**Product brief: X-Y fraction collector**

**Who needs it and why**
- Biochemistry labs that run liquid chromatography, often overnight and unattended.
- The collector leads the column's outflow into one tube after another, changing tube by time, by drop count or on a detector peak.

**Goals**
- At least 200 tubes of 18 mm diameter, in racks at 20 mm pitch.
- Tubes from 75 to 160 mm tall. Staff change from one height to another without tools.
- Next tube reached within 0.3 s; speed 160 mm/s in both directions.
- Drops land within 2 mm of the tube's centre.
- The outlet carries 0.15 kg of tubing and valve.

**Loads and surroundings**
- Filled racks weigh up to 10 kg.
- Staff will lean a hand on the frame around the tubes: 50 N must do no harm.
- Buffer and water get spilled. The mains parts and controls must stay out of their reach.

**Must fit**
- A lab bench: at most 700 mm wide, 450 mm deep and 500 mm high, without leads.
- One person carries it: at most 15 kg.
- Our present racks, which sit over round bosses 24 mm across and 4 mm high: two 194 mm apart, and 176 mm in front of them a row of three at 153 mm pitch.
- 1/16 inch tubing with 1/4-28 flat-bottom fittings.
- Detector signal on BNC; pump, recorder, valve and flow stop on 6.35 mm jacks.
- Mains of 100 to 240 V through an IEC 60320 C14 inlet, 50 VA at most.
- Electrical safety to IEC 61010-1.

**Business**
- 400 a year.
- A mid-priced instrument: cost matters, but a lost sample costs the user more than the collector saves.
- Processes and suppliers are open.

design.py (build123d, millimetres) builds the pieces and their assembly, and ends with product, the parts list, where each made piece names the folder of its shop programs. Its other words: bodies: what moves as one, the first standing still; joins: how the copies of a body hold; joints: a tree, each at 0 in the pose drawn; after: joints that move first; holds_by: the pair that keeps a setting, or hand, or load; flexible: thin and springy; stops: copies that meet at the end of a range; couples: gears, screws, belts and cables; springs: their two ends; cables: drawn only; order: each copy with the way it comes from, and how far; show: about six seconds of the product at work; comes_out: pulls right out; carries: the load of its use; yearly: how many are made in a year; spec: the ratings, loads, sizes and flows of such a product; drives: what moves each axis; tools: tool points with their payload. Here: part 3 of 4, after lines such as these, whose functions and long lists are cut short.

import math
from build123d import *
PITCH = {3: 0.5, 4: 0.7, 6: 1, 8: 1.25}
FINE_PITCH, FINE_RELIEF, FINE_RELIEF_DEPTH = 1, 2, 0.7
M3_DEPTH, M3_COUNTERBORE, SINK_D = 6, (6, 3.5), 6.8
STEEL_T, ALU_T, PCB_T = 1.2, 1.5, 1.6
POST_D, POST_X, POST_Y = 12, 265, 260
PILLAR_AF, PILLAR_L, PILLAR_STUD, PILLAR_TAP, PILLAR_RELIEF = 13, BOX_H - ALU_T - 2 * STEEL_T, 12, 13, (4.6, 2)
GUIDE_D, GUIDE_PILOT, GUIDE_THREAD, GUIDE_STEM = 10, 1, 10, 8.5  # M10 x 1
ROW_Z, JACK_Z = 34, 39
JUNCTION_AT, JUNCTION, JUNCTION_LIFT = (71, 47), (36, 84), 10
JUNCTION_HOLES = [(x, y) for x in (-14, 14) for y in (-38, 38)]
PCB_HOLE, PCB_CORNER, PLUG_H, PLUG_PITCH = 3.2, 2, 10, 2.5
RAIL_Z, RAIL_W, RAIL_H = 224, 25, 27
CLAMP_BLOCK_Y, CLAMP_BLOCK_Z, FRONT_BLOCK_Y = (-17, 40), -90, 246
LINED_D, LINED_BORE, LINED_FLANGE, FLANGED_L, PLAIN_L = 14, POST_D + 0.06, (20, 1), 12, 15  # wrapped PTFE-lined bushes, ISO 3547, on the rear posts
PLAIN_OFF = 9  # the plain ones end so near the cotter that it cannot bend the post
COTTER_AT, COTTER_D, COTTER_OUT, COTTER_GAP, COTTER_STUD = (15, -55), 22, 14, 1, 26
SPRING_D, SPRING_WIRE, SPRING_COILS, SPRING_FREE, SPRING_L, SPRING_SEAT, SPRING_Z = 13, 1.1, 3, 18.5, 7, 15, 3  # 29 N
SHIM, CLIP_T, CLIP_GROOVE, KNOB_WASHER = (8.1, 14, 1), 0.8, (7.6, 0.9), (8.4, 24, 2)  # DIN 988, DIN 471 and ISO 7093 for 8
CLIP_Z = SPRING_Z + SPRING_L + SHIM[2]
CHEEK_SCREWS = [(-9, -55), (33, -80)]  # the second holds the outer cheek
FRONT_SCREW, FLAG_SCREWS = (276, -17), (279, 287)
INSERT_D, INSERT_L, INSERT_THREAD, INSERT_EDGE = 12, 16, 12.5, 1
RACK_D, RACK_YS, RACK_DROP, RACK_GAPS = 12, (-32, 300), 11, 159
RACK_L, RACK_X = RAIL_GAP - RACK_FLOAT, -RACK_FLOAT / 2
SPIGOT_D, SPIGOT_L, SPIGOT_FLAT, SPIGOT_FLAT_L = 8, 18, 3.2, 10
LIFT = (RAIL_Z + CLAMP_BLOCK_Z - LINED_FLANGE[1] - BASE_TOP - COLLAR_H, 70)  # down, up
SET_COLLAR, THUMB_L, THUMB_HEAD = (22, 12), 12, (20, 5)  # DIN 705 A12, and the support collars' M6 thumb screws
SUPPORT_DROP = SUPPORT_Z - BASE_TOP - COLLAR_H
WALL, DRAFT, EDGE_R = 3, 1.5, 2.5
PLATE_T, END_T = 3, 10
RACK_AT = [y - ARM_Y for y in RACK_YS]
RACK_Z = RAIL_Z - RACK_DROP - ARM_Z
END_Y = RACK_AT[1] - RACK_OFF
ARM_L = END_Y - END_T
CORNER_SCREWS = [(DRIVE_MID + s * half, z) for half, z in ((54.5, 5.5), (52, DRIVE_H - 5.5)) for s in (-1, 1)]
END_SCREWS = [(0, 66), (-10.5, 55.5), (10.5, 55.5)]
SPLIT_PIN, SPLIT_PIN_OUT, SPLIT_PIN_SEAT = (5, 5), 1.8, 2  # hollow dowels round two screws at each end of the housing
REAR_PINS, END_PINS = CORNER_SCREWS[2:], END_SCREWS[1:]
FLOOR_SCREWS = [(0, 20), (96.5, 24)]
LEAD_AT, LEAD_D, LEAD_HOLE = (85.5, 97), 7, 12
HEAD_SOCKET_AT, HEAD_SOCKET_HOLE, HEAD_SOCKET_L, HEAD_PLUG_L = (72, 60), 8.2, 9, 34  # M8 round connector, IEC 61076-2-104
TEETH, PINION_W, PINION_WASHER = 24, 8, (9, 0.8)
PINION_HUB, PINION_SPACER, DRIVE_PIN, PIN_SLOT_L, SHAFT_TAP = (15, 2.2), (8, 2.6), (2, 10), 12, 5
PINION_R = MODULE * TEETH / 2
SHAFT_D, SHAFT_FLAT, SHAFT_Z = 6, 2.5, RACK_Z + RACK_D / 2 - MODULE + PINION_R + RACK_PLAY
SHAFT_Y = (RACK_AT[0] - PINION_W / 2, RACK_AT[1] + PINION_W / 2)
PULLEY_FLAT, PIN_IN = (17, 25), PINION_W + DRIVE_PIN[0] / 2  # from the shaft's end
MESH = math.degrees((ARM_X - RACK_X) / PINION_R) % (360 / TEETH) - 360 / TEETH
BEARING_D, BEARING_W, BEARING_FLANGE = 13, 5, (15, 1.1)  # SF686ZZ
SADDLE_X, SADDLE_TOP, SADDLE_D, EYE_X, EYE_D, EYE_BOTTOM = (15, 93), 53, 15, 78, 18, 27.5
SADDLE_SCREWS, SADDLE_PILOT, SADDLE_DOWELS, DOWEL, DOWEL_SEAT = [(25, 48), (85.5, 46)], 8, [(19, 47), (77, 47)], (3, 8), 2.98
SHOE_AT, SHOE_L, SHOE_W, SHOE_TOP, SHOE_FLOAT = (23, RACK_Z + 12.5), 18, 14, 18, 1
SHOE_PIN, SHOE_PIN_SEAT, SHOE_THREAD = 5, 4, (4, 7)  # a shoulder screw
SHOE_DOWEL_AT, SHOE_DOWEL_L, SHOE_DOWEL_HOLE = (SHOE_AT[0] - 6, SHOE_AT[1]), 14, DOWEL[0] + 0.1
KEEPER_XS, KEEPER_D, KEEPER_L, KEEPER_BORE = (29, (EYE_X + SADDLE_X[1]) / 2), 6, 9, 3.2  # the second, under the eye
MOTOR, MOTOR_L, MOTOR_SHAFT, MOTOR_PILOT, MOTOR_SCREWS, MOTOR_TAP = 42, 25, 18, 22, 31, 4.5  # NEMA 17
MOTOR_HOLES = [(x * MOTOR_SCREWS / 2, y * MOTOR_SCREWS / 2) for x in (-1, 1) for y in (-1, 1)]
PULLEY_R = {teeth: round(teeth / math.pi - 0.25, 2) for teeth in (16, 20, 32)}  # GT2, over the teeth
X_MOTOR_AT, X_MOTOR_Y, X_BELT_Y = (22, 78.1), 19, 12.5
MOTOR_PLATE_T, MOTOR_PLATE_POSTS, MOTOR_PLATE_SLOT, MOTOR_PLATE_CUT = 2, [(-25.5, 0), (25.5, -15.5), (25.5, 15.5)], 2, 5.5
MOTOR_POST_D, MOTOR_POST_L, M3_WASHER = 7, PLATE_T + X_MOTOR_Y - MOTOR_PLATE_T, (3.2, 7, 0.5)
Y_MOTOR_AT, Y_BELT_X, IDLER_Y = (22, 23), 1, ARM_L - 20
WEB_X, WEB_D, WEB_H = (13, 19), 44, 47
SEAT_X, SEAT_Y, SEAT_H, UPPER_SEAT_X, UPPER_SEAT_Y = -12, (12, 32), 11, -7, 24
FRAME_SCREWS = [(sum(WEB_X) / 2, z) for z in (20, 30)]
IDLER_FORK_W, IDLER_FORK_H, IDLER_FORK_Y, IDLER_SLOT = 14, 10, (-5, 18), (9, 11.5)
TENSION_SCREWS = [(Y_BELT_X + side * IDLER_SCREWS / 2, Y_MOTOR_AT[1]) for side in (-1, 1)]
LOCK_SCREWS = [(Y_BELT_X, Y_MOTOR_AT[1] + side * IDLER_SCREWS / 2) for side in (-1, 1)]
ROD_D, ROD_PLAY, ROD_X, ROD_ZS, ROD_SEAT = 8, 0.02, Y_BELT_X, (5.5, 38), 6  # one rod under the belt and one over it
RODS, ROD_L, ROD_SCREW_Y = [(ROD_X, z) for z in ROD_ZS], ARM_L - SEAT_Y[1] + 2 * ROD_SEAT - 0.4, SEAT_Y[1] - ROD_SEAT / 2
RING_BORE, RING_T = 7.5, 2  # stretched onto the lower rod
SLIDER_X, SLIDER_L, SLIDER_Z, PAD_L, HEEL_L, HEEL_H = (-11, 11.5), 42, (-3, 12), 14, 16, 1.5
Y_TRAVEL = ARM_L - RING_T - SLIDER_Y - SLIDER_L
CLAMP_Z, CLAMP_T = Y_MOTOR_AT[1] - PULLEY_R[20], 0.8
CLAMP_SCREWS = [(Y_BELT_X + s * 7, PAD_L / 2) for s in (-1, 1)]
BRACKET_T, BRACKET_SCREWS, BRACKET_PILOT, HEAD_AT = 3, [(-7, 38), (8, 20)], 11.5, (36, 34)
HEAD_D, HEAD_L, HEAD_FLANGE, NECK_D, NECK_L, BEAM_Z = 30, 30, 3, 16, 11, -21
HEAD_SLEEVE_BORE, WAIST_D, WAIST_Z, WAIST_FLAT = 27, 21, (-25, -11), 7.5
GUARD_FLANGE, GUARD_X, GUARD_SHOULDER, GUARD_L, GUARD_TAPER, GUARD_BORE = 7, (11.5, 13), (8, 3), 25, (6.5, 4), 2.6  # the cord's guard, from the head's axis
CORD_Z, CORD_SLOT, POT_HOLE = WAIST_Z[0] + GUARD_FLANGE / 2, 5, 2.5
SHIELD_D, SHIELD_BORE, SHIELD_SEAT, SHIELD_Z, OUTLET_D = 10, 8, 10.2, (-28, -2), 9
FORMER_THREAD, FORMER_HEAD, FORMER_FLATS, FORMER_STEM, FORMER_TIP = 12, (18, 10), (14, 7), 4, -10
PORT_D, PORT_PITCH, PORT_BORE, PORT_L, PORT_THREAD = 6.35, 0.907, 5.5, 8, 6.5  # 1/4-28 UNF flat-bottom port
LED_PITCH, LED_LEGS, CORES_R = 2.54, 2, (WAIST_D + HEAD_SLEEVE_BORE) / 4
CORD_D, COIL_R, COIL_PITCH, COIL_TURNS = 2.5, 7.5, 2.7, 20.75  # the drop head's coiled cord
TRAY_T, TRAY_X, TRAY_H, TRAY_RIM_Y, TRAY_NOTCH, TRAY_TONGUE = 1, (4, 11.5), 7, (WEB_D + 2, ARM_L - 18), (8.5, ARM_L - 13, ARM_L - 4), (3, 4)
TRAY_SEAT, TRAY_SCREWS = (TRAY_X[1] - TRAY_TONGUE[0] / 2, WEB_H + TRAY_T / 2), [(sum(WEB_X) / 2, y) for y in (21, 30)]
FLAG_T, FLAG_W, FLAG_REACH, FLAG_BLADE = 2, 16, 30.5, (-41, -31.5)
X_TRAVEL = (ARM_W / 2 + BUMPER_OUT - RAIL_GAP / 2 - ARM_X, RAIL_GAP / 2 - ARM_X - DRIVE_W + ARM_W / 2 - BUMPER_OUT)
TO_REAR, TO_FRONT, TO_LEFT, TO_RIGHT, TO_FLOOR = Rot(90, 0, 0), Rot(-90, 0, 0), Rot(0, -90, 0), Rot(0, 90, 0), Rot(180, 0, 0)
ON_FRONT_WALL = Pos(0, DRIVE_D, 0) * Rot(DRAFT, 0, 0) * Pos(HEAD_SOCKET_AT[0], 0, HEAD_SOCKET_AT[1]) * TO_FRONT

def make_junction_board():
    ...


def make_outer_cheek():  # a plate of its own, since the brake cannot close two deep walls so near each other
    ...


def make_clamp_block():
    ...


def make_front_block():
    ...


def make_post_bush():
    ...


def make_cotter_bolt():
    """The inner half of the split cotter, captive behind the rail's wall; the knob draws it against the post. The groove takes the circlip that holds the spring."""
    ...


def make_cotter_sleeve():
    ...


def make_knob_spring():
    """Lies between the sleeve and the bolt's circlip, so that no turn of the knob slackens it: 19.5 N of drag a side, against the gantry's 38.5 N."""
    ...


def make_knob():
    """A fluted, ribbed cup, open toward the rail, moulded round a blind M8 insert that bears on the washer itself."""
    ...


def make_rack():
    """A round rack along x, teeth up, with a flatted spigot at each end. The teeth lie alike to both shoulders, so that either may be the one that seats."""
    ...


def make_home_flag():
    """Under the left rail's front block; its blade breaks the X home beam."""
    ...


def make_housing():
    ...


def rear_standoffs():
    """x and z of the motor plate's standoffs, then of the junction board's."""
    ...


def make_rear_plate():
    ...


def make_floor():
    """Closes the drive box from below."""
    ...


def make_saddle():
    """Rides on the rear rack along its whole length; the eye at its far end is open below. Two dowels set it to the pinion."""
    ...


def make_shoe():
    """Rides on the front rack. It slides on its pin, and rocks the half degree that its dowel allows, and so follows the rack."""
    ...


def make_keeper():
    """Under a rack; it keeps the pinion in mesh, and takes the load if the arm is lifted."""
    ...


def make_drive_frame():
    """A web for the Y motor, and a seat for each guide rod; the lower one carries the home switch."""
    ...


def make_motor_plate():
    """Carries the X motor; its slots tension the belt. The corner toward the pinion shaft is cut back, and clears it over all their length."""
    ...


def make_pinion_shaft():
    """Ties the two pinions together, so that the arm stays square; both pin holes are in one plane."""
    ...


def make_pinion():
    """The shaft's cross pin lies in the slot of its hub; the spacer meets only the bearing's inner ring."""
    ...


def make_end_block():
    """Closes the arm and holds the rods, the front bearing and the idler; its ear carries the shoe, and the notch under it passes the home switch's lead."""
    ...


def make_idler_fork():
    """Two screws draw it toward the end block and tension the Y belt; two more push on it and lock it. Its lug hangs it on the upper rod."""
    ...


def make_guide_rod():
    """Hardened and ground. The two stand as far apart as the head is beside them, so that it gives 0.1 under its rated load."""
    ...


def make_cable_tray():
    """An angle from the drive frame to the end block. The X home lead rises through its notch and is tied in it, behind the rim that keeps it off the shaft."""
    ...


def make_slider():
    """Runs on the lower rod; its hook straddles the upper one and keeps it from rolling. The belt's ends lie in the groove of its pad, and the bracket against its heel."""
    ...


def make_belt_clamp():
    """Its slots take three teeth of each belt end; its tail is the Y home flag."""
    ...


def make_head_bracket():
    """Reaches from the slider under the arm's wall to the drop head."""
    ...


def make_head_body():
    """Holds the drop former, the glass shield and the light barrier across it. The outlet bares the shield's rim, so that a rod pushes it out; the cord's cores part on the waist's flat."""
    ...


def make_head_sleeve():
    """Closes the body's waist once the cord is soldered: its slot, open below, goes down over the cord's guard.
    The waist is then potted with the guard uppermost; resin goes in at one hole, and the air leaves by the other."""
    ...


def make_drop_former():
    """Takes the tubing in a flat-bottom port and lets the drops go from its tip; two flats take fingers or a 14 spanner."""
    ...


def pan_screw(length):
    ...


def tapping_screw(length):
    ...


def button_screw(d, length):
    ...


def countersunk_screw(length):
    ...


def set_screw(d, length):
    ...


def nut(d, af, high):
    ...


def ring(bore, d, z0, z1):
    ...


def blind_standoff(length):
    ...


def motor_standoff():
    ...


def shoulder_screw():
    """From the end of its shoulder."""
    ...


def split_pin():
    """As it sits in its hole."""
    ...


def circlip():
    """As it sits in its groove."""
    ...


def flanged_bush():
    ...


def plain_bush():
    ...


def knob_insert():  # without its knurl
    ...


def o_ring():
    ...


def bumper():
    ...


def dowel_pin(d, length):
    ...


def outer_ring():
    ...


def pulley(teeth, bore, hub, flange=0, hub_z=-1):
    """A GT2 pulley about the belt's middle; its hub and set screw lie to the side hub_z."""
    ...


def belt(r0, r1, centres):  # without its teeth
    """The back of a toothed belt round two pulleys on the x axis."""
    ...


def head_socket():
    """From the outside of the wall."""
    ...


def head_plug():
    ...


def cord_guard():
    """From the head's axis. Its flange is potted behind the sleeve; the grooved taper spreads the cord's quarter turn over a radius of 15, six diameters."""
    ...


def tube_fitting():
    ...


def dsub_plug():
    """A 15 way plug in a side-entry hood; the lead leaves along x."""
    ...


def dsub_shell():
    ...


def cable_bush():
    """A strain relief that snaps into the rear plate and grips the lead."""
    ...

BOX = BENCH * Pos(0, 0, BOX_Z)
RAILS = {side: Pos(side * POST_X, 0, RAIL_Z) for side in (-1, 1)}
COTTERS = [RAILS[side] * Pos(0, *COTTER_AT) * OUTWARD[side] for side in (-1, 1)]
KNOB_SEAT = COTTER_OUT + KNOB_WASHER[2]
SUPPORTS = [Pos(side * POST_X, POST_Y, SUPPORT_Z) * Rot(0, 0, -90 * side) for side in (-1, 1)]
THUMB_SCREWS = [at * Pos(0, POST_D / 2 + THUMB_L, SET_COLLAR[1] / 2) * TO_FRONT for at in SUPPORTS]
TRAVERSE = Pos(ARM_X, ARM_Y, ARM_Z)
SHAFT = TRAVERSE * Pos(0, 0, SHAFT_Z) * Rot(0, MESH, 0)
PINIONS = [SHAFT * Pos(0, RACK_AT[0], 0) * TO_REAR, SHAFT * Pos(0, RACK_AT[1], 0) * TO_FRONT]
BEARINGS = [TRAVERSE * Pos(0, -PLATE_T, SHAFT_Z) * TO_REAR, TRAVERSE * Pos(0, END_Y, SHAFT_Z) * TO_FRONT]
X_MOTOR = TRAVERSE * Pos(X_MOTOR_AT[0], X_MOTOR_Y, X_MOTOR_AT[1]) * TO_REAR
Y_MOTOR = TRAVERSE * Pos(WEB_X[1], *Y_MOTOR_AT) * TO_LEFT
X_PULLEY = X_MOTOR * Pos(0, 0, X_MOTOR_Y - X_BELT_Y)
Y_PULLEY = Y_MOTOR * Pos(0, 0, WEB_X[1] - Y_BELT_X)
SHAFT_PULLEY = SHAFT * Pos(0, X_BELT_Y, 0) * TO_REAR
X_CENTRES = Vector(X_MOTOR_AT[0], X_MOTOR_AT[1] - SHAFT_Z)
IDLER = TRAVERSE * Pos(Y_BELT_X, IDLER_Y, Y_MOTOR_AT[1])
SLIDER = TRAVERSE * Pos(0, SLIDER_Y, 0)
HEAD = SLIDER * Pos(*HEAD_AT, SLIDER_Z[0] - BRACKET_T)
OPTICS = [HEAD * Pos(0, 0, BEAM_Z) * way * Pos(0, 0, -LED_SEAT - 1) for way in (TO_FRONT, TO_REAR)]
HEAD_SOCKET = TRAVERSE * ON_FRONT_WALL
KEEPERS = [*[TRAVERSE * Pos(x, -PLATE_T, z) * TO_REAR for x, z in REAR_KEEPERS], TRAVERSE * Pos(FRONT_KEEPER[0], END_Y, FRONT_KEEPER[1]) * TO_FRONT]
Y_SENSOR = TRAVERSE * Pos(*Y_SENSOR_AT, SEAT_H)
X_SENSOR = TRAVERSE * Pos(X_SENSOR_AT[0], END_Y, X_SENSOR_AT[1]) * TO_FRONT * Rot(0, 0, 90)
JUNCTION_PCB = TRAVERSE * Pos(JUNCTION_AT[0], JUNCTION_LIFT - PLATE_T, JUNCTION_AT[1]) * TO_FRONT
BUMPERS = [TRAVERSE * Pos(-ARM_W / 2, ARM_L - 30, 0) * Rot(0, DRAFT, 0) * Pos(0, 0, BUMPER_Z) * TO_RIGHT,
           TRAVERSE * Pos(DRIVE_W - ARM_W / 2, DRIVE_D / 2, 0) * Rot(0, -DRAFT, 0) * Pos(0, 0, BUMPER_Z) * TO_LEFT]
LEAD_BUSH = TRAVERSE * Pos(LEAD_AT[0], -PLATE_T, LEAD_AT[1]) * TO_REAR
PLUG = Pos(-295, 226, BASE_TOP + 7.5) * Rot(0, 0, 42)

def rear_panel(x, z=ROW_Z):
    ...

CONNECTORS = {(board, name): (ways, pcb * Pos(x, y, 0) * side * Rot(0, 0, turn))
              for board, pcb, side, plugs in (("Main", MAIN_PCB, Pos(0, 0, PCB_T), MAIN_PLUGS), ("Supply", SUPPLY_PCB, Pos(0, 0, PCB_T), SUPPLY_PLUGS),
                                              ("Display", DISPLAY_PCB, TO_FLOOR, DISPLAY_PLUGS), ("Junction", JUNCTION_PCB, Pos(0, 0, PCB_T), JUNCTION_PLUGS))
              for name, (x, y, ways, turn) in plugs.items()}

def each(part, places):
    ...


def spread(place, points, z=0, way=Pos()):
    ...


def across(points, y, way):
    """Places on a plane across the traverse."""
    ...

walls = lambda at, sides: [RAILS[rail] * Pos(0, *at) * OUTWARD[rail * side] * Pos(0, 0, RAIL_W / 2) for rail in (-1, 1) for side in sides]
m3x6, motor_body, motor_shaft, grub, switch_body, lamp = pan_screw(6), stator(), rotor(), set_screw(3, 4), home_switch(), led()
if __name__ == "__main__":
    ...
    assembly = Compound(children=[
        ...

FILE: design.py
        *each(make_outer_cheek(), [at * Pos(side * (RAIL_W - ALU_T) / 2, 0, 0) for side, at in RAILS.items()]),  # Outer cheek
        *each(make_clamp_block(), RAILS.values()),  # Clamp block
        *each(make_front_block(), RAILS.values()),  # Front block
        *each(make_post_bush(), [at * Pos(0, POST_Y, 0) for at in RAILS.values()]),  # Post bush
        *each(flanged_bush(), [at * place for at in RAILS.values() for place in (Pos(0, 0, CLAMP_BLOCK_Z) * TO_FLOOR, Pos())]),  # Flanged bush
        *each(plain_bush(), [at * Pos(0, 0, COTTER_AT[1] + z) for at in RAILS.values() for z in (-PLAIN_OFF - PLAIN_L, PLAIN_OFF)]),  # Plain bush
        *each(button_screw(3, 6), walls(CHEEK_SCREWS[0], (-1, 1)) + walls(CHEEK_SCREWS[1], (1,)) + walls(FRONT_SCREW, (-1,))),  # Rail screw
        *each(make_cotter_bolt(), COTTERS),  # Cotter bolt
        *each(make_cotter_sleeve(), COTTERS),  # Cotter sleeve
        *each(make_knob_spring(), [at * Pos(0, 0, SPRING_Z) for at in COTTERS]),  # Knob spring
        *each(ring(*SHIM[:2], 0, SHIM[2]), [at * Pos(0, 0, SPRING_Z + SPRING_L) for at in COTTERS]),  # Spring shim
        *each(circlip(), [at * Pos(0, 0, CLIP_Z) for at in COTTERS]),  # Circlip
        *each(ring(*KNOB_WASHER[:2], 0, KNOB_WASHER[2]), [at * Pos(0, 0, COTTER_OUT) for at in COTTERS]),  # Knob washer
        *each(make_knob(), [at * Pos(0, 0, KNOB_SEAT) for at in COTTERS]),  # Knob
        *each(knob_insert(), [at * Pos(0, 0, KNOB_SEAT) for at in COTTERS]),  # Knob insert
        *each(make_rack(), [Pos(RACK_X, y, RAIL_Z - RACK_DROP) for y in RACK_YS]),  # Rack
        *each(set_screw(4, 8), [at * Pos(0, y, -RACK_DROP - SPIGOT_FLAT - 8) * TO_FLOOR for at in RAILS.values() for y in RACK_YS]),  # Rack screw
        RAILS[-1] * make_home_flag(),  # Home flag-1
        *each(m3x6, spread(RAILS[-1], [(0, y) for y in FLAG_SCREWS], -RAIL_H - FLAG_T, TO_FLOOR)),  # Flag screw

        TRAVERSE * make_housing(),  # Housing-1
        TRAVERSE * make_rear_plate(),  # Rear plate-1
        *each(split_pin(), across(REAR_PINS, -SPLIT_PIN_OUT, TO_FRONT) + across(END_PINS, ARM_L + SPLIT_PIN_OUT, TO_REAR)),  # Housing dowel
        *each(pan_screw(12), across(CORNER_SCREWS, -PLATE_T, TO_REAR)),  # Corner screw
        TRAVERSE * make_floor(),  # Floor-1
        *each(m3x6, spread(TRAVERSE, FLOOR_SCREWS, -ALU_T, TO_FLOOR)),  # Floor screw
        TRAVERSE * make_saddle(),  # Saddle-1
        *each(tapping_screw(9.5), across(SADDLE_SCREWS, 0, TO_FRONT)),  # Saddle screw
        *each(dowel_pin(*DOWEL), across(SADDLE_DOWELS, 0, TO_REAR)),  # Saddle dowel
        TRAVERSE * Pos(SHOE_AT[0], RACK_AT[1], RACK_Z) * make_shoe(),  # Shoe-1
        TRAVERSE * Pos(SHOE_AT[0], END_Y - SHOE_PIN_SEAT, SHOE_AT[1]) * TO_FRONT * shoulder_screw(),  # Shoe pin-1
        TRAVERSE * Pos(SHOE_DOWEL_AT[0], ARM_L, SHOE_DOWEL_AT[1]) * TO_FRONT * dowel_pin(DOWEL[0], SHOE_DOWEL_L),  # Shoe dowel-1
        *each(make_keeper(), KEEPERS),  # Keeper
        *each(pan_screw(12), [at * Pos(0, 0, KEEPER_L) for at in KEEPERS]),  # Keeper screw
        TRAVERSE * make_drive_frame(),  # Drive frame-1
        *each(countersunk_screw(8), across(FRAME_SCREWS, -PLATE_T + 0.04, TO_REAR)),  # Frame screw
        TRAVERSE * Pos(0, END_Y, 0) * make_end_block(),  # End block-1
        *each(pan_screw(20), across(END_SCREWS, END_Y, TO_FRONT)),  # End screw
        *each(bumper(), BUMPERS),  # Bumper
        *each(outer_ring(), BEARINGS),  # Bearing outer
        *each(ring(SHAFT_D, 8.2, BEARING_FLANGE[1] - BEARING_W, BEARING_FLANGE[1]), BEARINGS),  # Bearing inner
        SHAFT * Pos(0, SHAFT_Y[0], 0) * TO_FRONT * make_pinion_shaft(),  # Pinion shaft-1
        *each(make_pinion(), PINIONS),  # Pinion
        *each(dowel_pin(*DRIVE_PIN), [at * Pos(-DRIVE_PIN[1] / 2, 0, PINION_W / 2 - PIN_IN) * TO_RIGHT for at in PINIONS]),  # Drive pin
        *each(ring(3.2, PINION_WASHER[0], 0, PINION_WASHER[1]), [at * Pos(0, 0, PINION_W / 2) for at in PINIONS]),  # Pinion washer
        *each(button_screw(3, 5), [at * Pos(0, 0, PINION_W / 2 + PINION_WASHER[1]) for at in PINIONS]),  # Pinion screw
        SHAFT_PULLEY * pulley(32, SHAFT_D, 14, hub_z=1),  # Shaft pulley-1
        X_PULLEY * pulley(16, 5, 13, 13, 1),  # X pulley-1
        Y_PULLEY * pulley(20, 5, 16, 16),  # Y pulley-1
        *each(grub, [SHAFT_PULLEY * Pos(SHAFT_FLAT + 4, 0, 7.5) * TO_RIGHT, X_PULLEY * Pos(6, 0, 7.5) * TO_RIGHT, Y_PULLEY * Pos(6, 0, -7.5) * TO_RIGHT]),  # Pulley screw
        TRAVERSE * Pos(0, X_BELT_Y, SHAFT_Z) * TO_REAR * Rot(0, 0, math.degrees(math.atan2(X_CENTRES.Y, X_CENTRES.X))) * belt(PULLEY_R[32], PULLEY_R[16], X_CENTRES.length),  # X belt-1
        Y_PULLEY * Rot(0, 0, 90) * belt(PULLEY_R[20], PULLEY_R[20], IDLER_Y - Y_MOTOR_AT[0]),  # Y belt-1
        X_MOTOR * motor_body,  # X motor-1
        X_MOTOR * motor_shaft,  # X rotor-1
        Y_MOTOR * motor_body,  # Y motor-1
        Y_MOTOR * motor_shaft,  # Y rotor-1
        X_MOTOR * make_motor_plate(),  # Motor plate-1
        *each(m3x6, spread(X_MOTOR, MOTOR_HOLES, MOTOR_PLATE_T)),  # X motor screw
        *each(m3x6, spread(Y_MOTOR, MOTOR_HOLES, WEB_X[1] - WEB_X[0] - M3_COUNTERBORE[1])),  # Y motor screw
        *each(motor_standoff(), across(rear_standoffs()[0], -PLATE_T, TO_FRONT)),  # Motor standoff
        *each(ring(*M3_WASHER[:2], 0, M3_WASHER[2]), across(rear_standoffs()[0], X_MOTOR_Y, TO_FRONT)),  # Motor plate washer
        *each(pan_screw(8), across(rear_standoffs()[0], X_MOTOR_Y + M3_WASHER[2], TO_FRONT)),  # Motor plate screw
        JUNCTION_PCB * make_junction_board(),  # Junction board-1
        *each(blind_standoff(JUNCTION_LIFT), across(rear_standoffs()[1], -PLATE_T, TO_FRONT)),  # Junction standoff
        *each(m3x6, spread(JUNCTION_PCB, JUNCTION_HOLES, PCB_T)),  # Junction board screw
        X_SENSOR * switch_body,  # X home switch-1
        X_SENSOR * Pos(0, 0, 2.5) * pan_screw(8),  # X switch screw-1
        Y_SENSOR * switch_body,  # Y home switch-1
        Y_SENSOR * Pos(0, 0, 2.5) * pan_screw(8),  # Y switch screw-1
        IDLER * make_idler_fork(),  # Idler fork-1
        IDLER * TO_RIGHT * pulley(20, 3.04, 0, 18),  # Idler-1
        IDLER * Pos(-IDLER_FORK_W / 2, 0, 0) * TO_RIGHT * dowel_pin(3, IDLER_FORK_W),  # Idler pin-1
        *each(button_screw(3, 16), across(TENSION_SCREWS, END_Y, TO_FRONT)),  # Tension screw
        *each(set_screw(3, 8), across(LOCK_SCREWS, IDLER_Y + IDLER_FORK_Y[1] + 8, TO_FRONT)),  # Lock screw
        *each(make_guide_rod(), across(RODS, SEAT_Y[1] - ROD_SEAT, TO_FRONT)),  # Guide rod
        *each(grub, across([(x - (ROD_D - ROD_PLAY) / 2 - 4, z) for x, z in RODS], ROD_SCREW_Y, TO_LEFT)),  # Rod screw

        *each(o_ring(), [at for y in (SEAT_Y[1] + RING_T / 2, ARM_L - RING_T / 2) for at in across(RODS[:1], y, TO_FRONT)]),  # Buffer ring
        TRAVERSE * make_cable_tray(),  # Cable tray-1
        *each(m3x6, spread(TRAVERSE, TRAY_SCREWS, WEB_H + TRAY_T)),  # Tray screw
        LEAD_BUSH * cable_bush(),  # Cable bush-1
        HEAD_SOCKET * head_socket(),  # Head socket-1
        HEAD_SOCKET * Pos(0, 0, -WALL) * TO_FLOOR * nut(8, 13, 4),  # Head socket nut-1
        HEAD_SOCKET * head_plug(),  # Head plug-1
        PLUG * dsub_plug(),  # Plug hood-1
        PLUG * dsub_shell(),  # Plug shell-1

        SLIDER * make_slider(),  # Slider-1
        SLIDER * Pos(0, 0, CLAMP_Z) * make_belt_clamp(),  # Belt clamp-1
        *each(tapping_screw(6.5), spread(SLIDER, CLAMP_SCREWS, CLAMP_Z + CLAMP_T)),  # Clamp screw
        SLIDER * Pos(0, 0, SLIDER_Z[0]) * make_head_bracket(),  # Head bracket-1
        *each(tapping_screw(13), spread(SLIDER, BRACKET_SCREWS, SLIDER_Z[0] - BRACKET_T, TO_FLOOR)),  # Bracket screw
        HEAD * make_head_body(),  # Head body-1
        HEAD * make_head_sleeve(),  # Head sleeve-1
        HEAD * Pos(0, 0, CORD_Z) * TO_RIGHT * cord_guard(),  # Cord guard-1
        HEAD * Pos(0, 0, BRACKET_T) * Rot(0, 0, 30) * nut(NECK_D, 24, 8),  # Head nut-1
        HEAD * ring(SHIELD_BORE, SHIELD_D, *SHIELD_Z),  # Glass shield-1
        HEAD * make_drop_former(),  # Drop former-1
        HEAD * Pos(0, 0, NECK_L + FORMER_HEAD[1]) * tube_fitting(),  # Tube fitting-1
        OPTICS[0] * lamp,  # Drop lamp-1
        OPTICS[1] * lamp,  # Drop sensor-1
    ])


# ---------------------------------------------------------------- product
def some(piece, *numbers):
    return [f"{piece}-{n}" for n in numbers]


def all_of(piece, count):
    return some(piece, *range(1, count + 1))


def point(place, *local):
    return [round(v, 2) for v in (place * Pos(*local or (0, 0, 0))).position]


def made(name, material, finish, **more):
    return {name: {"folder": name.lower().replace(" ", "_"), "material": material, "finish": finish, **more}}


def thread(male, d, pitch, start, end):
    return {"male": male, "d": d, "pitch": pitch, "from": list(start), "to": list(end)}


def unit(name, finish, grams, material=None, threads=()):
    return {"bought": name, "finish": finish, "grams": grams, **({"material": material} if material else {}), **({"threads": list(threads)} if threads else {})}


def put(copies, way=None, travel=30, **more):
    return {"put": [copies] if isinstance(copies, str) else copies, **({"from": way, "travel": travel} if way else {}), **more}


def group(name, steps, way, travel):
    return [{"group": name, "steps": steps}, put("@" + name, way, travel)]


def connector_copy(board, name):
    ways = CONNECTORS[board, name][0]
    return f"Connector {ways} way-{[key for key, (count, _) in CONNECTORS.items() if count == ways].index((board, name)) + 1}"


def on_board(board):
    return [connector_copy(*key) for key in CONNECTORS if key[0] == board]


def via(body, place, at, way=None):
    """A point of a cable, and its direction there, in the coordinates of a place."""
    heading = way and [round(v, 3) for v in ((place * Pos(*way)).position - place.position).normalized()]
    return [body, point(place, *at), *([heading] if way else [])]


def plugged(board, name, leaving=False, pin=None):
    ways, place = CONNECTORS[board, name]
    x = PLUG_PITCH * (pin - (ways + 1) / 2) if pin else 0
    return via("traverse" if board == "Junction" else "frame", place, (x, 0, PLUG_H), (0, 0, 1 if leaving else -1))


def terminal(x, at, leaving, z=ROW_Z):
    return via("frame", rear_panel(x, z), at, (0, 0, -1 if leaving else 1))


def cable(d, colour, *through):
    return {"d": d, "finish": colour, "through": list(through)}


def coiled_cord():
    """The points of the drop head's cord, quarter turn by quarter turn from its plug down, and through its guard into the head."""
    x, y, z = (ON_FRONT_WALL * Pos(0, 0, HEAD_PLUG_L + COIL_R)).position
    turns = [Pos(x - COIL_R, y, z - COIL_PITCH * k / 4) * Rot(0, 0, 90 * k) for k in range(round(4 * COIL_TURNS) + 1)]
    return [via("traverse", HEAD_SOCKET, (0, 0, HEAD_PLUG_L), (0, 0, 1)), *[via("traverse", TRAVERSE * at, (COIL_R, 0, 0), (0, math.tau * COIL_R, -COIL_PITCH)) for at in turns],
            via("head", HEAD, (HEAD_D / 2 + GUARD_L + 14, 6, CORD_Z + 17), DOWN), *[via("head", HEAD, (r, 0, CORD_Z), LEFT) for r in (HEAD_D / 2 + GUARD_L, GUARD_X[0])]]


def head_core(optic, side, leg, rise):
    """A core of that cord, along the flat and round the head's waist to a leg of the light barrier."""
    round_waist = [via("head", HEAD * Rot(0, 0, side * turn), (CORES_R, 0, CORD_Z + 4 * rise), (0, side, 0)) for turn in (50, 70)]
    return [via("head", HEAD, (GUARD_X[0], side * 0.5, CORD_Z + rise), LEFT), via("head", HEAD, (WAIST_FLAT + 1.5, side * 3.5, CORD_Z + 2 * rise), (0, side, 0)), *round_waist,
            via("head", optic, (leg, 0, 0.25 - LED_LEGS))]


NAVY, ORANGE, IVORY = "#1a2342 paint", "#e2461c paint", "#e3e1d6 paint"
BLACK, BRIGHT = "#16171a plastic", "stainless steel"
UP, DOWN, LEFT, RIGHT, REAR, FRONT = [0, 0, 1], [0, 0, -1], [-1, 0, 0], [1, 0, 0], [0, -1, 0], [0, 1, 0]
STEPPER = "stepper motor NEMA 17 x 25, two-phase, 1.8 degrees, 0.16 N m, 0.5 A"
STEPPER_THREADS = [thread(False, 3, 0.5, (x, y, 0), (x, y, -MOTOR_TAP)) for x, y in MOTOR_HOLES]
HOME_SWITCH = unit("slotted optical switch 5 V, 5 mm gap, with lead", BLACK, 3, "PC")
BEARING = "stainless flanged ball bearing SF686ZZ 6 x 13 x 5"
D_PLUG = "D-subminiature plug, 15 way, in a side-entry hood"
WORLD, TAG_MOUTH, SIDES = Pos(), (0, -16, 2.8), ((1, "left"), (2, "right"))
in_box, in_arm = (lambda *at, way=None: via("frame", BOX, at, way)), (lambda *at, way=None: via("traverse", TRAVERSE, at, way))
hub_thread = lambda hub, z: [thread(False, 3, 0.5, (hub / 2, 0, z), (2.5, 0, z))]


def rail_steps(name, n, inward):
    outward, screw = [-v for v in inward], lambda *numbers: some("Rail screw", *numbers)
    return [put(f"{name}-1"), put([f"Clamp block-{n}", f"Front block-{n}"], DOWN, 100), put(f"Plain bush-{2 * n}", UP, 55), put([f"Flanged bush-{2 * n}", f"Post bush-{n}"], UP, 35),
            put(f"Plain bush-{2 * n - 1}", DOWN, 35), put(f"Flanged bush-{2 * n - 1}", DOWN, 20),
            put(f"Outer cheek-{n}", outward), put(f"Cotter bolt-{n}", outward), put(screw(2 * n - 1, 6 + n), inward), put(screw(2 * n, 4 + n), outward)]


def board_steps(board, way, more=()):
    return [put(f"{board} board-1"), put([*on_board(board), *more], way, 20)]


HOUSING_STEPS = [put("Housing-1"), put(some("Housing dowel", 1, 2), REAR), put(some("Housing dowel", 3, 4), FRONT), put("Head socket-1", point(Rot(DRAFT, 0, 0), 0, 1, 0)),
                 put("Head socket nut-1", point(Rot(DRAFT, 0, 0), 0, -1, 0), 60)]
# The guard is pushed over the cord's bare end and the cores are soldered with the waist open; then the sleeve goes on, and the waist is potted.
HEAD_STEPS = [put("Head body-1"), put("Glass shield-1", UP, 45), put("Drop lamp-1", REAR), put("Drop sensor-1", FRONT), put("Cord guard-1", RIGHT), put("Head sleeve-1", UP, 45),
              put("Head bracket-1", UP), put("Head nut-1", UP), put("Drop former-1", UP), put("Tube fitting-1", UP)]
TRAVERSE_STEPS = [
    put("Rear plate-1"), put(all_of("Motor standoff", 3), FRONT), put(all_of("Junction standoff", 4) + all_of("Saddle dowel", 2), REAR), put(["Bearing outer-1", "Bearing inner-1"], REAR), put("Cable bush-1", REAR),
    put("Saddle-1", REAR), put(all_of("Saddle screw", 2), FRONT),
    *group("shaft", [put("Pinion shaft-1"), put("Shaft pulley-1", REAR, 50), put("Pulley screw-1", point(Rot(0, MESH, 0), 1, 0, 0))], FRONT, 80),
    *group("y drive", [put("Drive frame-1"), put(["Y motor-1", "Y rotor-1"], RIGHT), put(all_of("Y motor screw", 4), LEFT, 40), put("Y pulley-1", LEFT), put("Pulley screw-3", UP),
                       put("Y home switch-1", path=[[0, 0, 2], [-20, 0, 0]]), put("Y switch screw-1", UP)], DOWN, 60), put(all_of("Frame screw", 2), REAR),
    put(all_of("Guide rod", 2), FRONT), put(all_of("Rod screw", 2), LEFT), put("Buffer ring-1", FRONT, 290), put("Slider-1", FRONT, 290), put("Buffer ring-2", FRONT),
    *group("idler", [put("Idler fork-1"), put("Idler-1", UP), put("Idler pin-1", LEFT)], FRONT, 40), put("Y belt-1", in_place="wound"), put("Belt clamp-1", LEFT, 40), put(all_of("Clamp screw", 2), UP, 8),
    put("Cable tray-1", UP, 60), put(all_of("Tray screw", 2), UP),
    *group("x drive", [put("Motor plate-1"), put(["X motor-1", "X rotor-1"], FRONT), put(all_of("X motor screw", 4), REAR), put("X pulley-1", REAR), put("Pulley screw-2", RIGHT)], UP, 60),
    put("X belt-1", in_place="wound"), put(all_of("Motor plate washer", 3), FRONT, 40), put(all_of("Motor plate screw", 3), FRONT, 40),  # the endless belt is slipped over the shaft's free end
    *group("junction", board_steps("Junction", FRONT), FRONT, 50), put(all_of("Junction board screw", 4), FRONT),
    # the housing goes on its dowels first, then the end block on the housing's, and only then is the Y belt tensioned
    {"group": "housing", "steps": HOUSING_STEPS}, put("@housing", path=[[0, 2.2, 0], [0, 0, 10], [0, -2.2, 0], [0, 0, 120]]), put(all_of("Corner screw", 4), REAR),
    *group("end", [put("End block-1"), put(["Bearing outer-2", "Bearing inner-2", "Shoe dowel-1"], FRONT)], FRONT, 40), put(all_of("End screw", 3), FRONT), put(all_of("Tension screw", 2), FRONT), put(all_of("Lock screw", 2), FRONT),
    put("Shoe-1", FRONT), put("Shoe pin-1", FRONT), put(all_of("Drive pin", 2), point(Rot(0, MESH, 0), -1, 0, 0), 10),
    *[put(f"{name}-{n}", way) for n, way in ((1, REAR), (2, FRONT)) for name in ("Pinion", "Pinion washer", "Pinion screw")],
    put("Floor-1", DOWN), put(all_of("Floor screw", 2), DOWN), put("Bumper-1", LEFT), put("Bumper-2", RIGHT),
    *group("drop head", HEAD_STEPS, DOWN, 50), put(all_of("Bracket screw", 2), DOWN), put("Head plug-1", point(Rot(DRAFT, 0, 0), 0, 1, 0))]
# Both racks are pushed home against the left rail and locked there.
GANTRY_STEPS = [
    *rail_steps("Left rail", 1, RIGHT), put(all_of("Rack", 2), RIGHT), put(some("Rack screw", 1, 2), DOWN), *group("right rail", rail_steps("Right rail", 2, LEFT), RIGHT, 30)]
BOX_STEPS = [
    put("Chassis-1"), put(all_of("Stiffener", 2), UP, 80), put(all_of("Main standoff", 7) + all_of("Supply standoff", 4) + all_of("Stud", 6), DOWN), put(all_of("Display standoff", 4) + all_of("Panel nut", 4), FRONT),
    put("Display window-1", REAR), put("Keypad-1", FRONT), put(all_of("Rating plate", 2), REAR),
    *group("display", board_steps("Display", REAR), REAR, 30), put(all_of("Display board screw", 4), REAR),
    {"group": "main", "steps": board_steps("Main", UP, ["Traverse socket-1", "External socket-1"])}, put("@main", path=[[0, 8, 0], [0, 0, 60]]), put(all_of("Main board screw", 7), UP),
    put("Detector washer-1", REAR), put("Detector socket-1", REAR), put("Detector nut-1", FRONT, 20), put(all_of("Jack", 4), FRONT, 10), put(all_of("Jack bezel", 4), REAR),
    put(["Voltage selector-1", "Mains inlet-1", "Mains switch-1", *all_of("Fuse holder", 2)], REAR, 45), put(all_of("Panel screw", 4), REAR), put(all_of("Fuse holder nut", 2), FRONT, 45),
    put(all_of("Earth washer", 2), UP), put(all_of("Earth tag", 2), UP), put("Transformer-1", UP, 80), put(all_of("Stud nut", 6), UP),
    *group("supply", board_steps("Supply", UP), UP, 70), put(all_of("Supply board screw", 4), UP)]

# Machine screws in the traverse, the rails and the posts go in with threadlocker.
product = {
    "name": "SuperRac X-Y fraction collector",
    "yearly": 400,
    "pieces": {
        **made("Base", "plywood", "beech"),
        **{key: piece for name in ("Top facing", "Bottom facing", "Long edging", "Short edging") for key, piece in made(name, "phenolic laminate", "#ecebe6 plastic").items()},
        **made("Rack locator", "ABS", BLACK),
        **made("Post collar", "stainless steel 303", BRIGHT),
        **made("Post", "stainless steel 303", BRIGHT),
        **made("Chassis", "steel DC01", IVORY),
        **made("Stiffener", "steel DC01", IVORY),
        **made("Pillar", "free-cutting steel 11SMnPb30", "zinc steel", threads=[thread(True, 6, PITCH[6], (0, 0, -PILLAR_RELIEF[1]), (0, 0, -PILLAR_STUD))]),
        **made("Top cover", "aluminium 5052-H32", NAVY),
        **made("Tube guide", "acetal (POM)", BLACK, threads=[thread(True, GUIDE_D, FINE_PITCH, (0, 0, -GUIDE_PILOT - FINE_RELIEF), (0, 0, -GUIDE_THREAD))]),
        **made("Rating plate", "aluminium 5052-H32", "aluminium"),
        **made("Display window", "acrylic", "#1d3a26 plastic"),
        **made("Main board", "FR4", "green plastic"),
        **made("Supply board", "FR4", "green plastic"),
        **made("Display board", "FR4", "green plastic"),
        **made("Junction board", "FR4", "green plastic"),
        **made("Left rail", "aluminium 5052-H32", NAVY),
        **made("Right rail", "aluminium 5052-H32", NAVY),
        **made("Outer cheek", "aluminium 5052-H32", NAVY),
        **made("Clamp block", "aluminium 6061-T6", NAVY),
        **made("Front block", "aluminium 6061-T6", NAVY),
        **made("Post bush", "brass C360", "#b9a98a brass"),
        **made("Cotter bolt", "brass C360", "nickel"),
        **made("Cotter sleeve", "brass C360", "nickel"),
        **made("Knob spring", "stainless steel 304", BRIGHT),
        **made("Knob", "ABS", BLACK),
        **made("Rack", "stainless steel 303", BRIGHT),
        **made("Home flag", "stainless steel 304", BRIGHT),
        **made("Housing", "aluminium A356", ORANGE),
        **made("Rear plate", "aluminium 5052-H32", NAVY),
        **made("Floor", "aluminium 5052-H32", NAVY),
        **made("Saddle", "acetal (POM)", "#1a2342 plastic"),
        **made("Shoe", "acetal (POM)", "#1a2342 plastic"),
        **made("Keeper", "brass C360", "nickel"),
        **made("Drive frame", "aluminium 6061-T6", "aluminium"),
        **made("Motor plate", "aluminium 5052-H32", "aluminium"),
        **made("End block", "aluminium 6061-T6", NAVY),
        **made("Pinion shaft", "stainless steel 303", BRIGHT),
        **made("Pinion", "acetal (POM)", "#23252e plastic"),
        **made("Idler fork", "aluminium 6061-T6", "aluminium"),
        **made("Guide rod", "stainless steel 420", BRIGHT),
        **made("Cable tray", "aluminium 5052-H32", NAVY),
        **made("Slider", "acetal (POM)", "white plastic"),
        **made("Belt clamp", "stainless steel 304", BRIGHT),
        **made("Head bracket", "aluminium 5052-H32", "aluminium"),
        **made("Head body", "PVC", BLACK, threads=[thread(False, FORMER_THREAD, 1, (0, 0, NECK_L), (0, 0, 1))]),
        **made("Head sleeve", "PVC", BLACK),
        **made("Drop former", "PTFE", "white plastic", threads=[thread(True, FORMER_THREAD, 1, (0, 0, 3), (0, 0, NECK_L - 2))]),
        **{name: {"bought": size} for size, names in {
            "WOOD 3.5x16": ["Foot screw"], "ISO7380 M6x35": ["Post screw"], "ISO4026 M6x6": ["Stop collar screw"], "ISO4035 M10x1": ["Guide nut"], "CLINCH M3": ["Panel nut"], "ISO4035 M12x1": ["Fuse holder nut"],
            "STUD M4x10": ["Stud"], "ISO4032 M4": ["Stud nut"], "STANDOFF M3x26": ["Main standoff"], "STANDOFF M3x10": ["Supply standoff"], "STANDOFF M3x14": ["Display standoff"],
            "ISO7045 M3x6": ["Main board screw", "Supply board screw", "Display board screw", "Junction board screw", "Flag screw", "Floor screw", "X motor screw", "Y motor screw", "Tray screw"],
            "ISO7045 M3x8": ["Motor plate screw", "X switch screw", "Y switch screw"], "ISO7045 M3x12": ["Corner screw", "Keeper screw"], "ISO7380 M3x16": ["Tension screw"], "ISO7045 M3x20": ["End screw"],
            "ISO4026 M4x8": ["Rack screw"], "ISO4026 M3x8": ["Lock screw"], "ISO4026 M3x4": ["Pulley screw", "Rod screw"], "ISO2338 3x14": ["Idler pin", "Shoe dowel"],
            "ISO2338 2x10": ["Drive pin"], "ISO2338 3x8": ["Saddle dowel"], "ISO7380 M3x5": ["Pinion screw"], "ISO7089 M3": ["Motor plate washer"], "ISO4035 M8x0.5": ["Head socket nut"],
            "TAPPING 2.9x6.5": ["Clamp screw"], "TAPPING 2.9x9.5": ["Saddle screw"], "TAPPING 2.9x13": ["Bracket screw"], "ORING 7.5x2": ["Buffer ring"], "FOOT 8x2.5": ["Bumper"]}.items() for name in names},
        "Head nut": {"bought": "ISO4035 M16x1", "finish": BRIGHT},
        "Cover screw": unit("slotted mushroom head screw M8 x 12, head 16", "chrome", 8, "steel", [thread(True, 8, PITCH[8], (0, 0, 0), (0, 0, -12))]),
        "Panel screw": {"bought": "ISO10642 M3x8", "finish": "brass"},
        "Frame screw": {"bought": "ISO10642 M3x8", "finish": "blackened steel"},
        "Rail screw": {"bought": "ISO7380 M3x6", "finish": "blackened steel"},
        "Foot": unit("rubber foot 25 x 9 with a moulded-in steel washer", "black rubber", 5, "rubber"),
        "Post washer": unit("large washer ISO 7093 M6, 6.4 x 18 x 1.6", "zinc steel", 3, "steel"),
        "Guide seal": unit("flat sealing washer 12 x 16 x 1", "black rubber", 0.1, "rubber EPDM"),
        "Flanged bush": unit("wrapped flanged bush 12 x 14 x 12, bronze-backed, PTFE-lined, ISO 3547", "#b9a98a brass", 5, "phosphor bronze"),
        "Plain bush": unit("wrapped bush 12 x 14 x 15, bronze-backed, PTFE-lined, ISO 3547", "#b9a98a brass", 5, "phosphor bronze"),
        "Housing dowel": unit("slotted spring pin ISO 13337 5 x 5", BRIGHT, 0.3, "stainless steel"),
        "Shoe pin": unit("shoulder screw 5 x 20, M4, hexagon socket", BRIGHT, 5, "stainless steel", [thread(True, SHOE_THREAD[0], PITCH[SHOE_THREAD[0]], (0, 0, 0), (0, 0, -SHOE_THREAD[1]))]),
        **{name: unit(f"{kind} standoff M3 x {length} with a knurled shank, painted with its plate", NAVY, grams, "steel", [thread(False, 3, 0.5, (0, 0, length), (0, 0, length - 8))])
           for name, kind, length, grams in (("Motor standoff", "shouldered broaching", MOTOR_POST_L, 5), ("Junction standoff", "blind self-clinching", JUNCTION_LIFT, 0.8))},
        "Pinion washer": unit("large washer ISO 7093 M3, 3.2 x 9 x 0.8", BRIGHT, 0.3, "stainless steel"),
        "Knob washer": unit("large washer ISO 7093 M8, 8.4 x 24 x 2", "zinc steel", 6, "steel"),
        "Spring shim": unit("shim washer DIN 988 8 x 14 x 1", BRIGHT, 0.8, "stainless steel"),
        "Circlip": {**unit("circlip DIN 471 8 x 0.8", BRIGHT, 0.2, "stainless spring steel"), "flexible": True},
        "Earth washer": unit("serrated lock washer DIN 6798 A4.3", "zinc steel", 0.2, "steel"),
        "Earth tag": unit("crimp ring terminal M4", "tin", 1, "copper"),
        "Knob insert": unit("blind knurled moulding insert M8, 12 x 16", "brass", 10, "brass", [thread(False, 8, PITCH[8], (0, 0, 0), (0, 0, INSERT_THREAD))]),
        **{name: unit("set collar DIN 705 A12", BRIGHT, 24, "stainless steel", [thread(False, 6, 1, (0, SET_COLLAR[0] / 2, SET_COLLAR[1] / 2), (0, POST_D / 2, SET_COLLAR[1] / 2))])
           for name in ("Stop collar", "Support collar")},
        "Thumb screw": unit("knurled thumb screw M6 x 12, head 20", "nickel", 15, "brass", [thread(True, 6, PITCH[6], (0, 0, 0), (0, 0, -THUMB_L))]),
        "Keypad": unit("membrane keypad, 16 keys, self-adhesive, with an 8 way ribbon lead and its XH plug", "#c9ccd0 plastic", 14, "PET"),
        "Traverse socket": unit("D-subminiature socket, 15 way, right-angle, with board locks, 3 A", BLACK, 9, "PBT-GF30"),
        "External socket": unit("D-subminiature socket, 25 way, right-angle, with board locks, 3 A", BLACK, 13, "PBT-GF30"),
        "Detector socket": unit("BNC bulkhead socket, insulated, 3/8-32 with a flat", "nickel", 9, "brass", [thread(True, 9.5, 0.794, (0, 0, 0), (0, 0, -10))]),
        "Detector washer": unit("insulating washer for a BNC socket, 9.7 x 14 x 1.5", "#ddd5ac plastic", 0.2, "PA6"),
        "Detector nut": unit("panel nut 3/8-32", "nickel", 1.5, "brass", [thread(False, 9.5, 0.794, (0, 0, 0), (0, 0, 3))]),
        "Jack": unit("jack socket 6.35, two-pole, 3/8-32 bush, 1 A", BLACK, 7, "PA6", [thread(True, 9.5, 0.794, (0, 0, -STEEL_T), (0, 0, 2.5))]),
        "Jack bezel": unit("round dress nut 3/8-32", "chrome", 1.5, "brass", [thread(False, 9.5, 0.794, (0, 0, 0), (0, 0, 2.5))]),
        "Voltage selector": unit("mains voltage selector 100 to 240 V, five taps, 6.3 A, shrouded tabs", BLACK, 18, "PA6 V0"),
        "Mains inlet": unit("mains inlet IEC 60320 C14, 250 V 10 A, shrouded tabs", BLACK, 12, "PA6 V0"),
        "Fuse holder": unit("panel fuse holder 5 x 20, double-D, with fuse T 250 mA 250 V, T 500 mA under 130 V", BLACK, 7, "PA6 V0", [thread(True, 12, 1, (0, 0, 0), (0, 0, -12))]),
        "Mains switch": unit("rocker switch, two-pole, 250 V 10 A, snap-in", BLACK, 14, "PA6 V0"),
        "Transformer": unit("safety transformer EI 66, 50 VA, 100 to 240 V tapped / 27 V 1.85 A, with thermal fuse", "dark grey paint", 950, "steel"),
        **{f"Connector {ways} way": unit(f"JST XH header with its keyed plug, {ways} way, 3 A", "white plastic", round(0.2 * ways, 1), "PA6") for ways in (2, 4, 8, 14)},
        "Bearing outer": unit(BEARING, BRIGHT, 2, "stainless steel 440C"),
        "Bearing inner": unit(BEARING, BRIGHT, 1, "stainless steel 440C"),
        "Shaft pulley": unit("toothed pulley GT2, 32 teeth, bore 6", "aluminium", 7, "aluminium", hub_thread(14, 7.5)),
        "X pulley": unit("toothed pulley GT2, 16 teeth, bore 5", "aluminium", 3, "aluminium", hub_thread(13, 7.5)),
        "Y pulley": unit("toothed pulley GT2, 20 teeth, bore 5", "aluminium", 5, "aluminium", hub_thread(16, -7.5)),
        "Idler": unit("toothed idler GT2, 20 teeth, on ball bearings, bore 3", "aluminium", 4, "aluminium"),
        "X belt": unit("toothed belt GT2 x 6, 120 long, endless", "black rubber", 1, "rubber CR"),
        "Y belt": unit("toothed belt GT2 x 6, 562 long, open", "black rubber", 5, "rubber CR"),
        **{f"{axis} motor": unit(STEPPER, "#2c2d30 paint", 174, "steel", STEPPER_THREADS) for axis in "XY"},
        **{f"{axis} rotor": unit(STEPPER, "steel", 6, "steel") for axis in "XY"},
        "X home switch": HOME_SWITCH,
        "Y home switch": HOME_SWITCH,
        "Cable bush": unit("strain relief bush for 7 mm cable, snap-in", BLACK, 1, "PA6"),
        "Head socket": unit("panel socket M8, 4 way, IP67, with leads", "nickel", 6, "brass", [thread(True, 8, 0.5, (0, 0, 0), (0, 0, -HEAD_SOCKET_L)), thread(True, 8, 1, (0, 0, 2.5), (0, 0, HEAD_SOCKET_L))]),
        "Head plug": unit("plug M8, 4 way, IP67, moulded on a coiled cord", BLACK, 5, "PA6", [thread(False, 8, 1, (0, 0, 3), (0, 0, HEAD_SOCKET_L))]),
        "Cord guard": unit("grooved cord guard for 2.5 mm cord, 25 long, for a 5 mm hole", "black rubber", 0.8, "rubber CR"),
        "Plug hood": unit(D_PLUG, BLACK, 14, "ABS"),
        "Plug shell": unit(D_PLUG, "brass", 2.6, "steel"),
        "Glass shield": unit("borosilicate glass tube 10 x 8 x 26", "clear", 2, "glass"),
        "Tube fitting": unit("flangeless fitting 1/4-28 with its ferrule, for 1/16 inch tubing", "#c9b38a plastic", 1, "PEEK", [thread(True, PORT_D, PORT_PITCH, (0, 0, 2), (0, 0, -6))]),
        "Drop lamp": unit("infrared LED 3 mm, 940 nm, 8 mW/sr at 20 mA, 1.3 V 0.03 W", "clear", 0.2, "epoxy"),
        "Drop sensor": unit("phototransistor 3 mm, 940 nm, 1.5 mA at 1 mW/cm2", BLACK, 0.2, "epoxy"),
    },
    "bodies": {
        "frame": ["Base-1"],
        "gantry": ["Left rail-1", "Right rail-1", "Home flag-1", *all_of("Flanged bush", 4), *all_of("Plain bush", 4), *all_of("Rail screw", 8), *all_of("Rack screw", 4),
                   *[copy for name in ("Outer cheek", "Clamp block", "Front block", "Post bush", "Cotter bolt", "Cotter sleeve", "Knob spring", "Spring shim", "Circlip", "Rack", "Flag screw")
                     for copy in all_of(name, 2)]],
        "left knob": ["Knob-1", "Knob insert-1", "Knob washer-1"],
        "right knob": ["Knob-2", "Knob insert-2", "Knob washer-2"],
        **{f"{side} {name}": [f"{piece}-{n}"] for n, side in SIDES for name, piece in (("collar", "Support collar"), ("thumb screw", "Thumb screw"))},
        "traverse": [copy for count, names in {
            1: ("Housing", "Rear plate", "Floor", "Saddle", "Shoe", "Shoe pin", "Shoe dowel", "Drive frame", "End block", "X belt", "Y belt", "X motor", "Y motor", "Motor plate", "Junction board",
                "X home switch", "X switch screw", "Y home switch", "Y switch screw", "Idler fork", "Idler pin", "Cable tray", "Cable bush", "Head socket", "Head socket nut", "Head plug"),
            2: ("Floor screw", "Saddle screw", "Saddle dowel", "Frame screw", "Bumper", "Bearing outer", "Tension screw", "Lock screw", "Guide rod", "Rod screw", "Buffer ring", "Tray screw"),
            3: ("End screw", "Keeper", "Keeper screw", "Motor standoff", "Motor plate washer", "Motor plate screw"),
            4: ("Corner screw", "Housing dowel", "X motor screw", "Y motor screw", "Junction standoff", "Junction board screw")}.items() for name in names for copy in all_of(name, count)] + on_board("Junction"),
        "pinions": ["Pinion shaft-1", "Shaft pulley-1", "Pulley screw-1", *[copy for name in ("Pinion", "Drive pin", "Pinion washer", "Pinion screw", "Bearing inner") for copy in all_of(name, 2)]],
        "x rotor": ["X rotor-1", "X pulley-1", "Pulley screw-2"],
        "y rotor": ["Y rotor-1", "Y pulley-1", "Pulley screw-3"],
        "idler": ["Idler-1"],
        "head": ["Slider-1", "Belt clamp-1", "Head bracket-1", "Head body-1", "Head sleeve-1", "Cord guard-1", "Head nut-1", "Glass shield-1", "Drop former-1", "Tube fitting-1", "Drop lamp-1", "Drop sensor-1",
                 *all_of("Clamp screw", 2), *all_of("Bracket screw", 2)],
    },
    "joins": [
        *[[copy, "Base-1", "glue"] for copy in ("Top facing-1", "Bottom facing-1", *all_of("Long edging", 2), *all_of("Short edging", 2), *all_of("Post collar", 4))],
        *[[copy, "Top facing-1", "glue"] for copy in all_of("Rack locator", 5)],
        *[[copy, "Chassis-1", "weld"] for copy in all_of("Stiffener", 2)],  # spot welds
        *[[copy, "Chassis-1", "press"] for name, count in (("Main standoff", 7), ("Supply standoff", 4), ("Display standoff", 4), ("Stud", 6), ("Panel nut", 4)) for copy in all_of(name, count)],
        ["Stud-7", "Top cover-1", "press"],
        *[[copy, "Chassis-1", "glue"] for copy in ("Display window-1", "Keypad-1", *all_of("Rating plate", 2))],
        ["Mains switch-1", "Chassis-1", "snap"], ["Cable bush-1", "Rear plate-1", "snap"],  # the bush also pinches the lead, but is drawn open
        *[[connector_copy(board, name), f"{board} board-1", "solder"] for board, name in CONNECTORS],
        ["Traverse socket-1", "Main board-1", "solder"], ["External socket-1", "Main board-1", "solder"],
        *[[bush, f"Clamp block-{n}", "press"] for n in (1, 2) for name in ("Flanged bush", "Plain bush") for bush in some(name, 2 * n - 1, 2 * n)],
        *[[f"Post bush-{n}", f"Front block-{n}", "press"] for n in (1, 2)],
        *[[f"Knob insert-{n}", f"Knob-{n}", "overmould"] for n in (1, 2)],
        *[[copy, "Rear plate-1", "press"] for copy in ("Bearing outer-1", *all_of("Saddle dowel", 2), *all_of("Motor standoff", 3), *all_of("Junction standoff", 4))],
        *[[copy, "Housing-1", "press"] for copy in all_of("Housing dowel", 4)],
        ["Bearing outer-2", "End block-1", "press"], ["Shoe dowel-1", "End block-1", "press"],
        ["Idler pin-1", "Idler fork-1", "press"],
        ["Bumper-1", "Housing-1", "glue"], ["Bumper-2", "Housing-1", "glue"],  # self-adhesive
        *[[copy, "Head body-1", "glue"] for copy in ("Drop lamp-1", "Drop sensor-1", "Head sleeve-1")], ["Cord guard-1", "Head sleeve-1", "glue"],  # potted
    ],
    "joints": [
        {"name": "height", "type": "slide", "on": "frame", "moves": "gantry", "at": [-POST_X, 0, RAIL_Z], "axis": UP, "range": [-LIFT[0], LIFT[1]],
         "after": {f"{side} {name}": to for _, side in SIDES for name, to in (("thumb screw", 180), ("collar", -SUPPORT_DROP), ("lock", 180))}, "holds_by": ["Cotter sleeve-1", "Post-1"]},
        # the support collars are the gantry's lower stop: they are set first, at the height for the tubes in use, and it comes to rest on them
        *[joint for (n, side), at, screw, outward in zip(SIDES, SUPPORTS, THUMB_SCREWS, (LEFT, RIGHT)) for joint in (
            {"name": f"{side} collar", "type": "slide", "on": "frame", "moves": f"{side} collar", "at": point(at), "axis": UP, "range": [-SUPPORT_DROP, 0],
             "after": {f"{side} thumb screw": 180}, "holds_by": [f"Thumb screw-{n}", f"Post-{2 * n}"]},
            {"name": f"{side} thumb screw", "type": "screw", "on": f"{side} collar", "moves": f"{side} thumb screw", "at": point(screw), "axis": outward, "pitch": PITCH[6], "range": [0, 2160], "comes_out": True})],
        # however far a knob is undone, its spring presses the cotter's halves on the post with the same force
        {"name": "left lock", "type": "screw", "on": "gantry", "moves": "left knob", "at": point(COTTERS[0], 0, 0, KNOB_SEAT), "axis": LEFT, "pitch": PITCH[8], "range": [0, 3240], "comes_out": True},
        {"name": "right lock", "type": "screw", "on": "gantry", "moves": "right knob", "at": point(COTTERS[1], 0, 0, KNOB_SEAT), "axis": RIGHT, "pitch": PITCH[8], "range": [0, 3240], "comes_out": True},
        {"name": "x", "type": "slide", "on": "gantry", "moves": "traverse", "at": point(TRAVERSE, EYE_X, RACK_AT[0], RACK_Z), "axis": RIGHT, "range": list(X_TRAVEL)},
        {"name": "y", "type": "slide", "on": "traverse", "moves": "head", "at": point(SLIDER, ROD_X, SLIDER_L / 2, ROD_ZS[0]), "axis": FRONT, "range": [0, Y_TRAVEL]},
        {"name": "pinions", "type": "hinge", "on": "traverse", "moves": "pinions", "at": point(SHAFT), "axis": FRONT},
        {"name": "x rotor", "type": "hinge", "on": "traverse", "moves": "x rotor", "at": point(X_MOTOR), "axis": FRONT},
        {"name": "y rotor", "type": "hinge", "on": "traverse", "moves": "y rotor", "at": point(Y_MOTOR), "axis": RIGHT},
        {"name": "idler", "type": "hinge", "on": "traverse", "moves": "idler", "at": point(IDLER), "axis": RIGHT},
    ],
    "stops": [
        {"joint": "height", "at": -LIFT[0], "between": ["Flanged bush-1", "Post collar-1"]},
        {"joint": "height", "at": LIFT[1], "between": ["Post bush-1", "Stop collar-1"]},
        *[{"joint": f"{side} collar", "at": at, "between": [f"Support collar-{n}", other]} for n, side in SIDES for at, other in ((-SUPPORT_DROP, f"Post collar-{2 * n}"), (0, f"Front block-{n}"))],
        {"joint": "x", "at": X_TRAVEL[0], "between": ["Bumper-1", "Left rail-1"]},
        {"joint": "x", "at": X_TRAVEL[1], "between": ["Bumper-2", "Right rail-1"]},
        {"joint": "y", "at": 0, "between": ["Slider-1", "Buffer ring-1"]},
        {"joint": "y", "at": Y_TRAVEL, "between": ["Slider-1", "Buffer ring-2"]},
    ],
    "springs": [{"copy": f"Knob spring-{n}", "from": ["gantry", point(at, 0, 0, SPRING_Z)], "to": ["gantry", point(at, 0, 0, SPRING_Z + SPRING_L)]} for n, at in zip((1, 2), COTTERS)],
    "couples": [
        {"follows": "pinions", "drive": "x", "ratio": math.degrees(1 / PINION_R), "between": ["Pinion-1", "Rack-1"]},
        {"follows": "x rotor", "drive": "pinions", "between": ["X pulley-1", "Shaft pulley-1"], "belt": "X belt-1"},
        # the Y belt's ends are clamped to the slider and it runs with it; it is drawn as a closed loop that stands in the arm
        {"follows": "y rotor", "drive": "y", "ratio": 360 / 40, "between": ["Y pulley-1", "Slider-1"], "belt": "Y belt-1"},
        {"follows": "idler", "drive": "y rotor", "between": ["Idler-1", "Y pulley-1"], "belt": "Y belt-1"},
    ],
    # 0.12 N m running and 0.16 N m holding; X through 2 : 1 and a 12 mm pitch radius at 90%, Y through a 6.37 mm pitch radius at 95%.
    # Speeding up at 1.3 m/s2 against friction and the leads takes 11 N in X (7 N of it in the grooves of saddle and shoe) and 5 N in Y.
    "drives": [
        {"joint": "x", "by": ["X motor-1", "X rotor-1"], "rated": 18, "peak": 24, "speed": 160},
        {"joint": "y", "by": ["Y motor-1", "Y rotor-1"], "rated": 17, "peak": 23, "speed": 160},
    ],
    "tools": [{"on": "Drop former-1", "at": point(HEAD, 0, 0, FORMER_TIP), "payload_kg": 0.15}],
    # Mains, 100 to 240 V, 0.2 to 0.5 A: inlet, a fuse in each pole, the two-pole switch, the selector, the transformer's primary. Earth goes to a stud of its own, and the cover has its own lead.
    # 24 V, 1.1 A, from the 27 V winding through the supply board's bridge and converter: both stepper drivers (0.5 A a phase, 0.2 A each from the rail), two relays,
    # and the valve and the flow stop (0.24 A each), each through a resettable fuse and a short-circuit-proof switch.
    # 12 V, 0.05 A, from the main board's regulator: the detector input's raised zero, and the buzzer.
    # 5 V, 0.4 A, from its converter: processor, detector amplifier, display, home switches, and the drop lamp and sensor, each through 220 ohms.
    # X motor and Y motor: drivers A1 and A2 of the main board, traverse socket and plug (3 A a pin), traverse lead, junction board, motor leads.
    # X home and Y home: their leads, junction board, the screened cores of the traverse lead, filtered inputs of the processor. Drop lamp and sensor: coiled cord, head plug and socket, then the same way.
    # The mains switch cuts everything; at the keypad's stop key the processor takes the enable off both drivers. There are no brakes, encoders or fans.
    "cables": [
        cable(LEAD_D, "#a9aaa6 plastic", via("traverse", LEAD_BUSH, (0, 0, -PLATE_T - 4), (0, 0, 1)), via("traverse", LEAD_BUSH, (0, 0, 6), (0, 0, 1)), in_arm(78, -37, 90), in_arm(65, -53, 75),
              *[via("frame", WORLD, at) for at in ((103, -80, 226), (74, -70, 180), (45, -45, 144), (23, -10, 122), (4, 52, 110), (-23, 141, 85), (-74, 211, 71), (-155, 250, 56), (-222, 254, 44))],
              via("frame", PLUG, (24, -10, 0), (-1, 0, 0)), via("frame", PLUG, (10, -10, 0), (-1, 0, 0))),
        cable(4, "#a9aaa6 plastic", via("traverse", LEAD_BUSH, (0, 0, -PLATE_T - 4), (0, 0, -1)), in_arm(85, 36, 74, way=DOWN), plugged("Junction", "lead")),
        cable(2.5, "black rubber", via("traverse", X_MOTOR, (MOTOR / 2, -4, -20), (1, 0, 0)), plugged("Junction", "x motor")),
        cable(2.5, "black rubber", via("traverse", Y_MOTOR, (8, 15, -MOTOR_L), (0, 0, -1)), plugged("Junction", "y motor")),
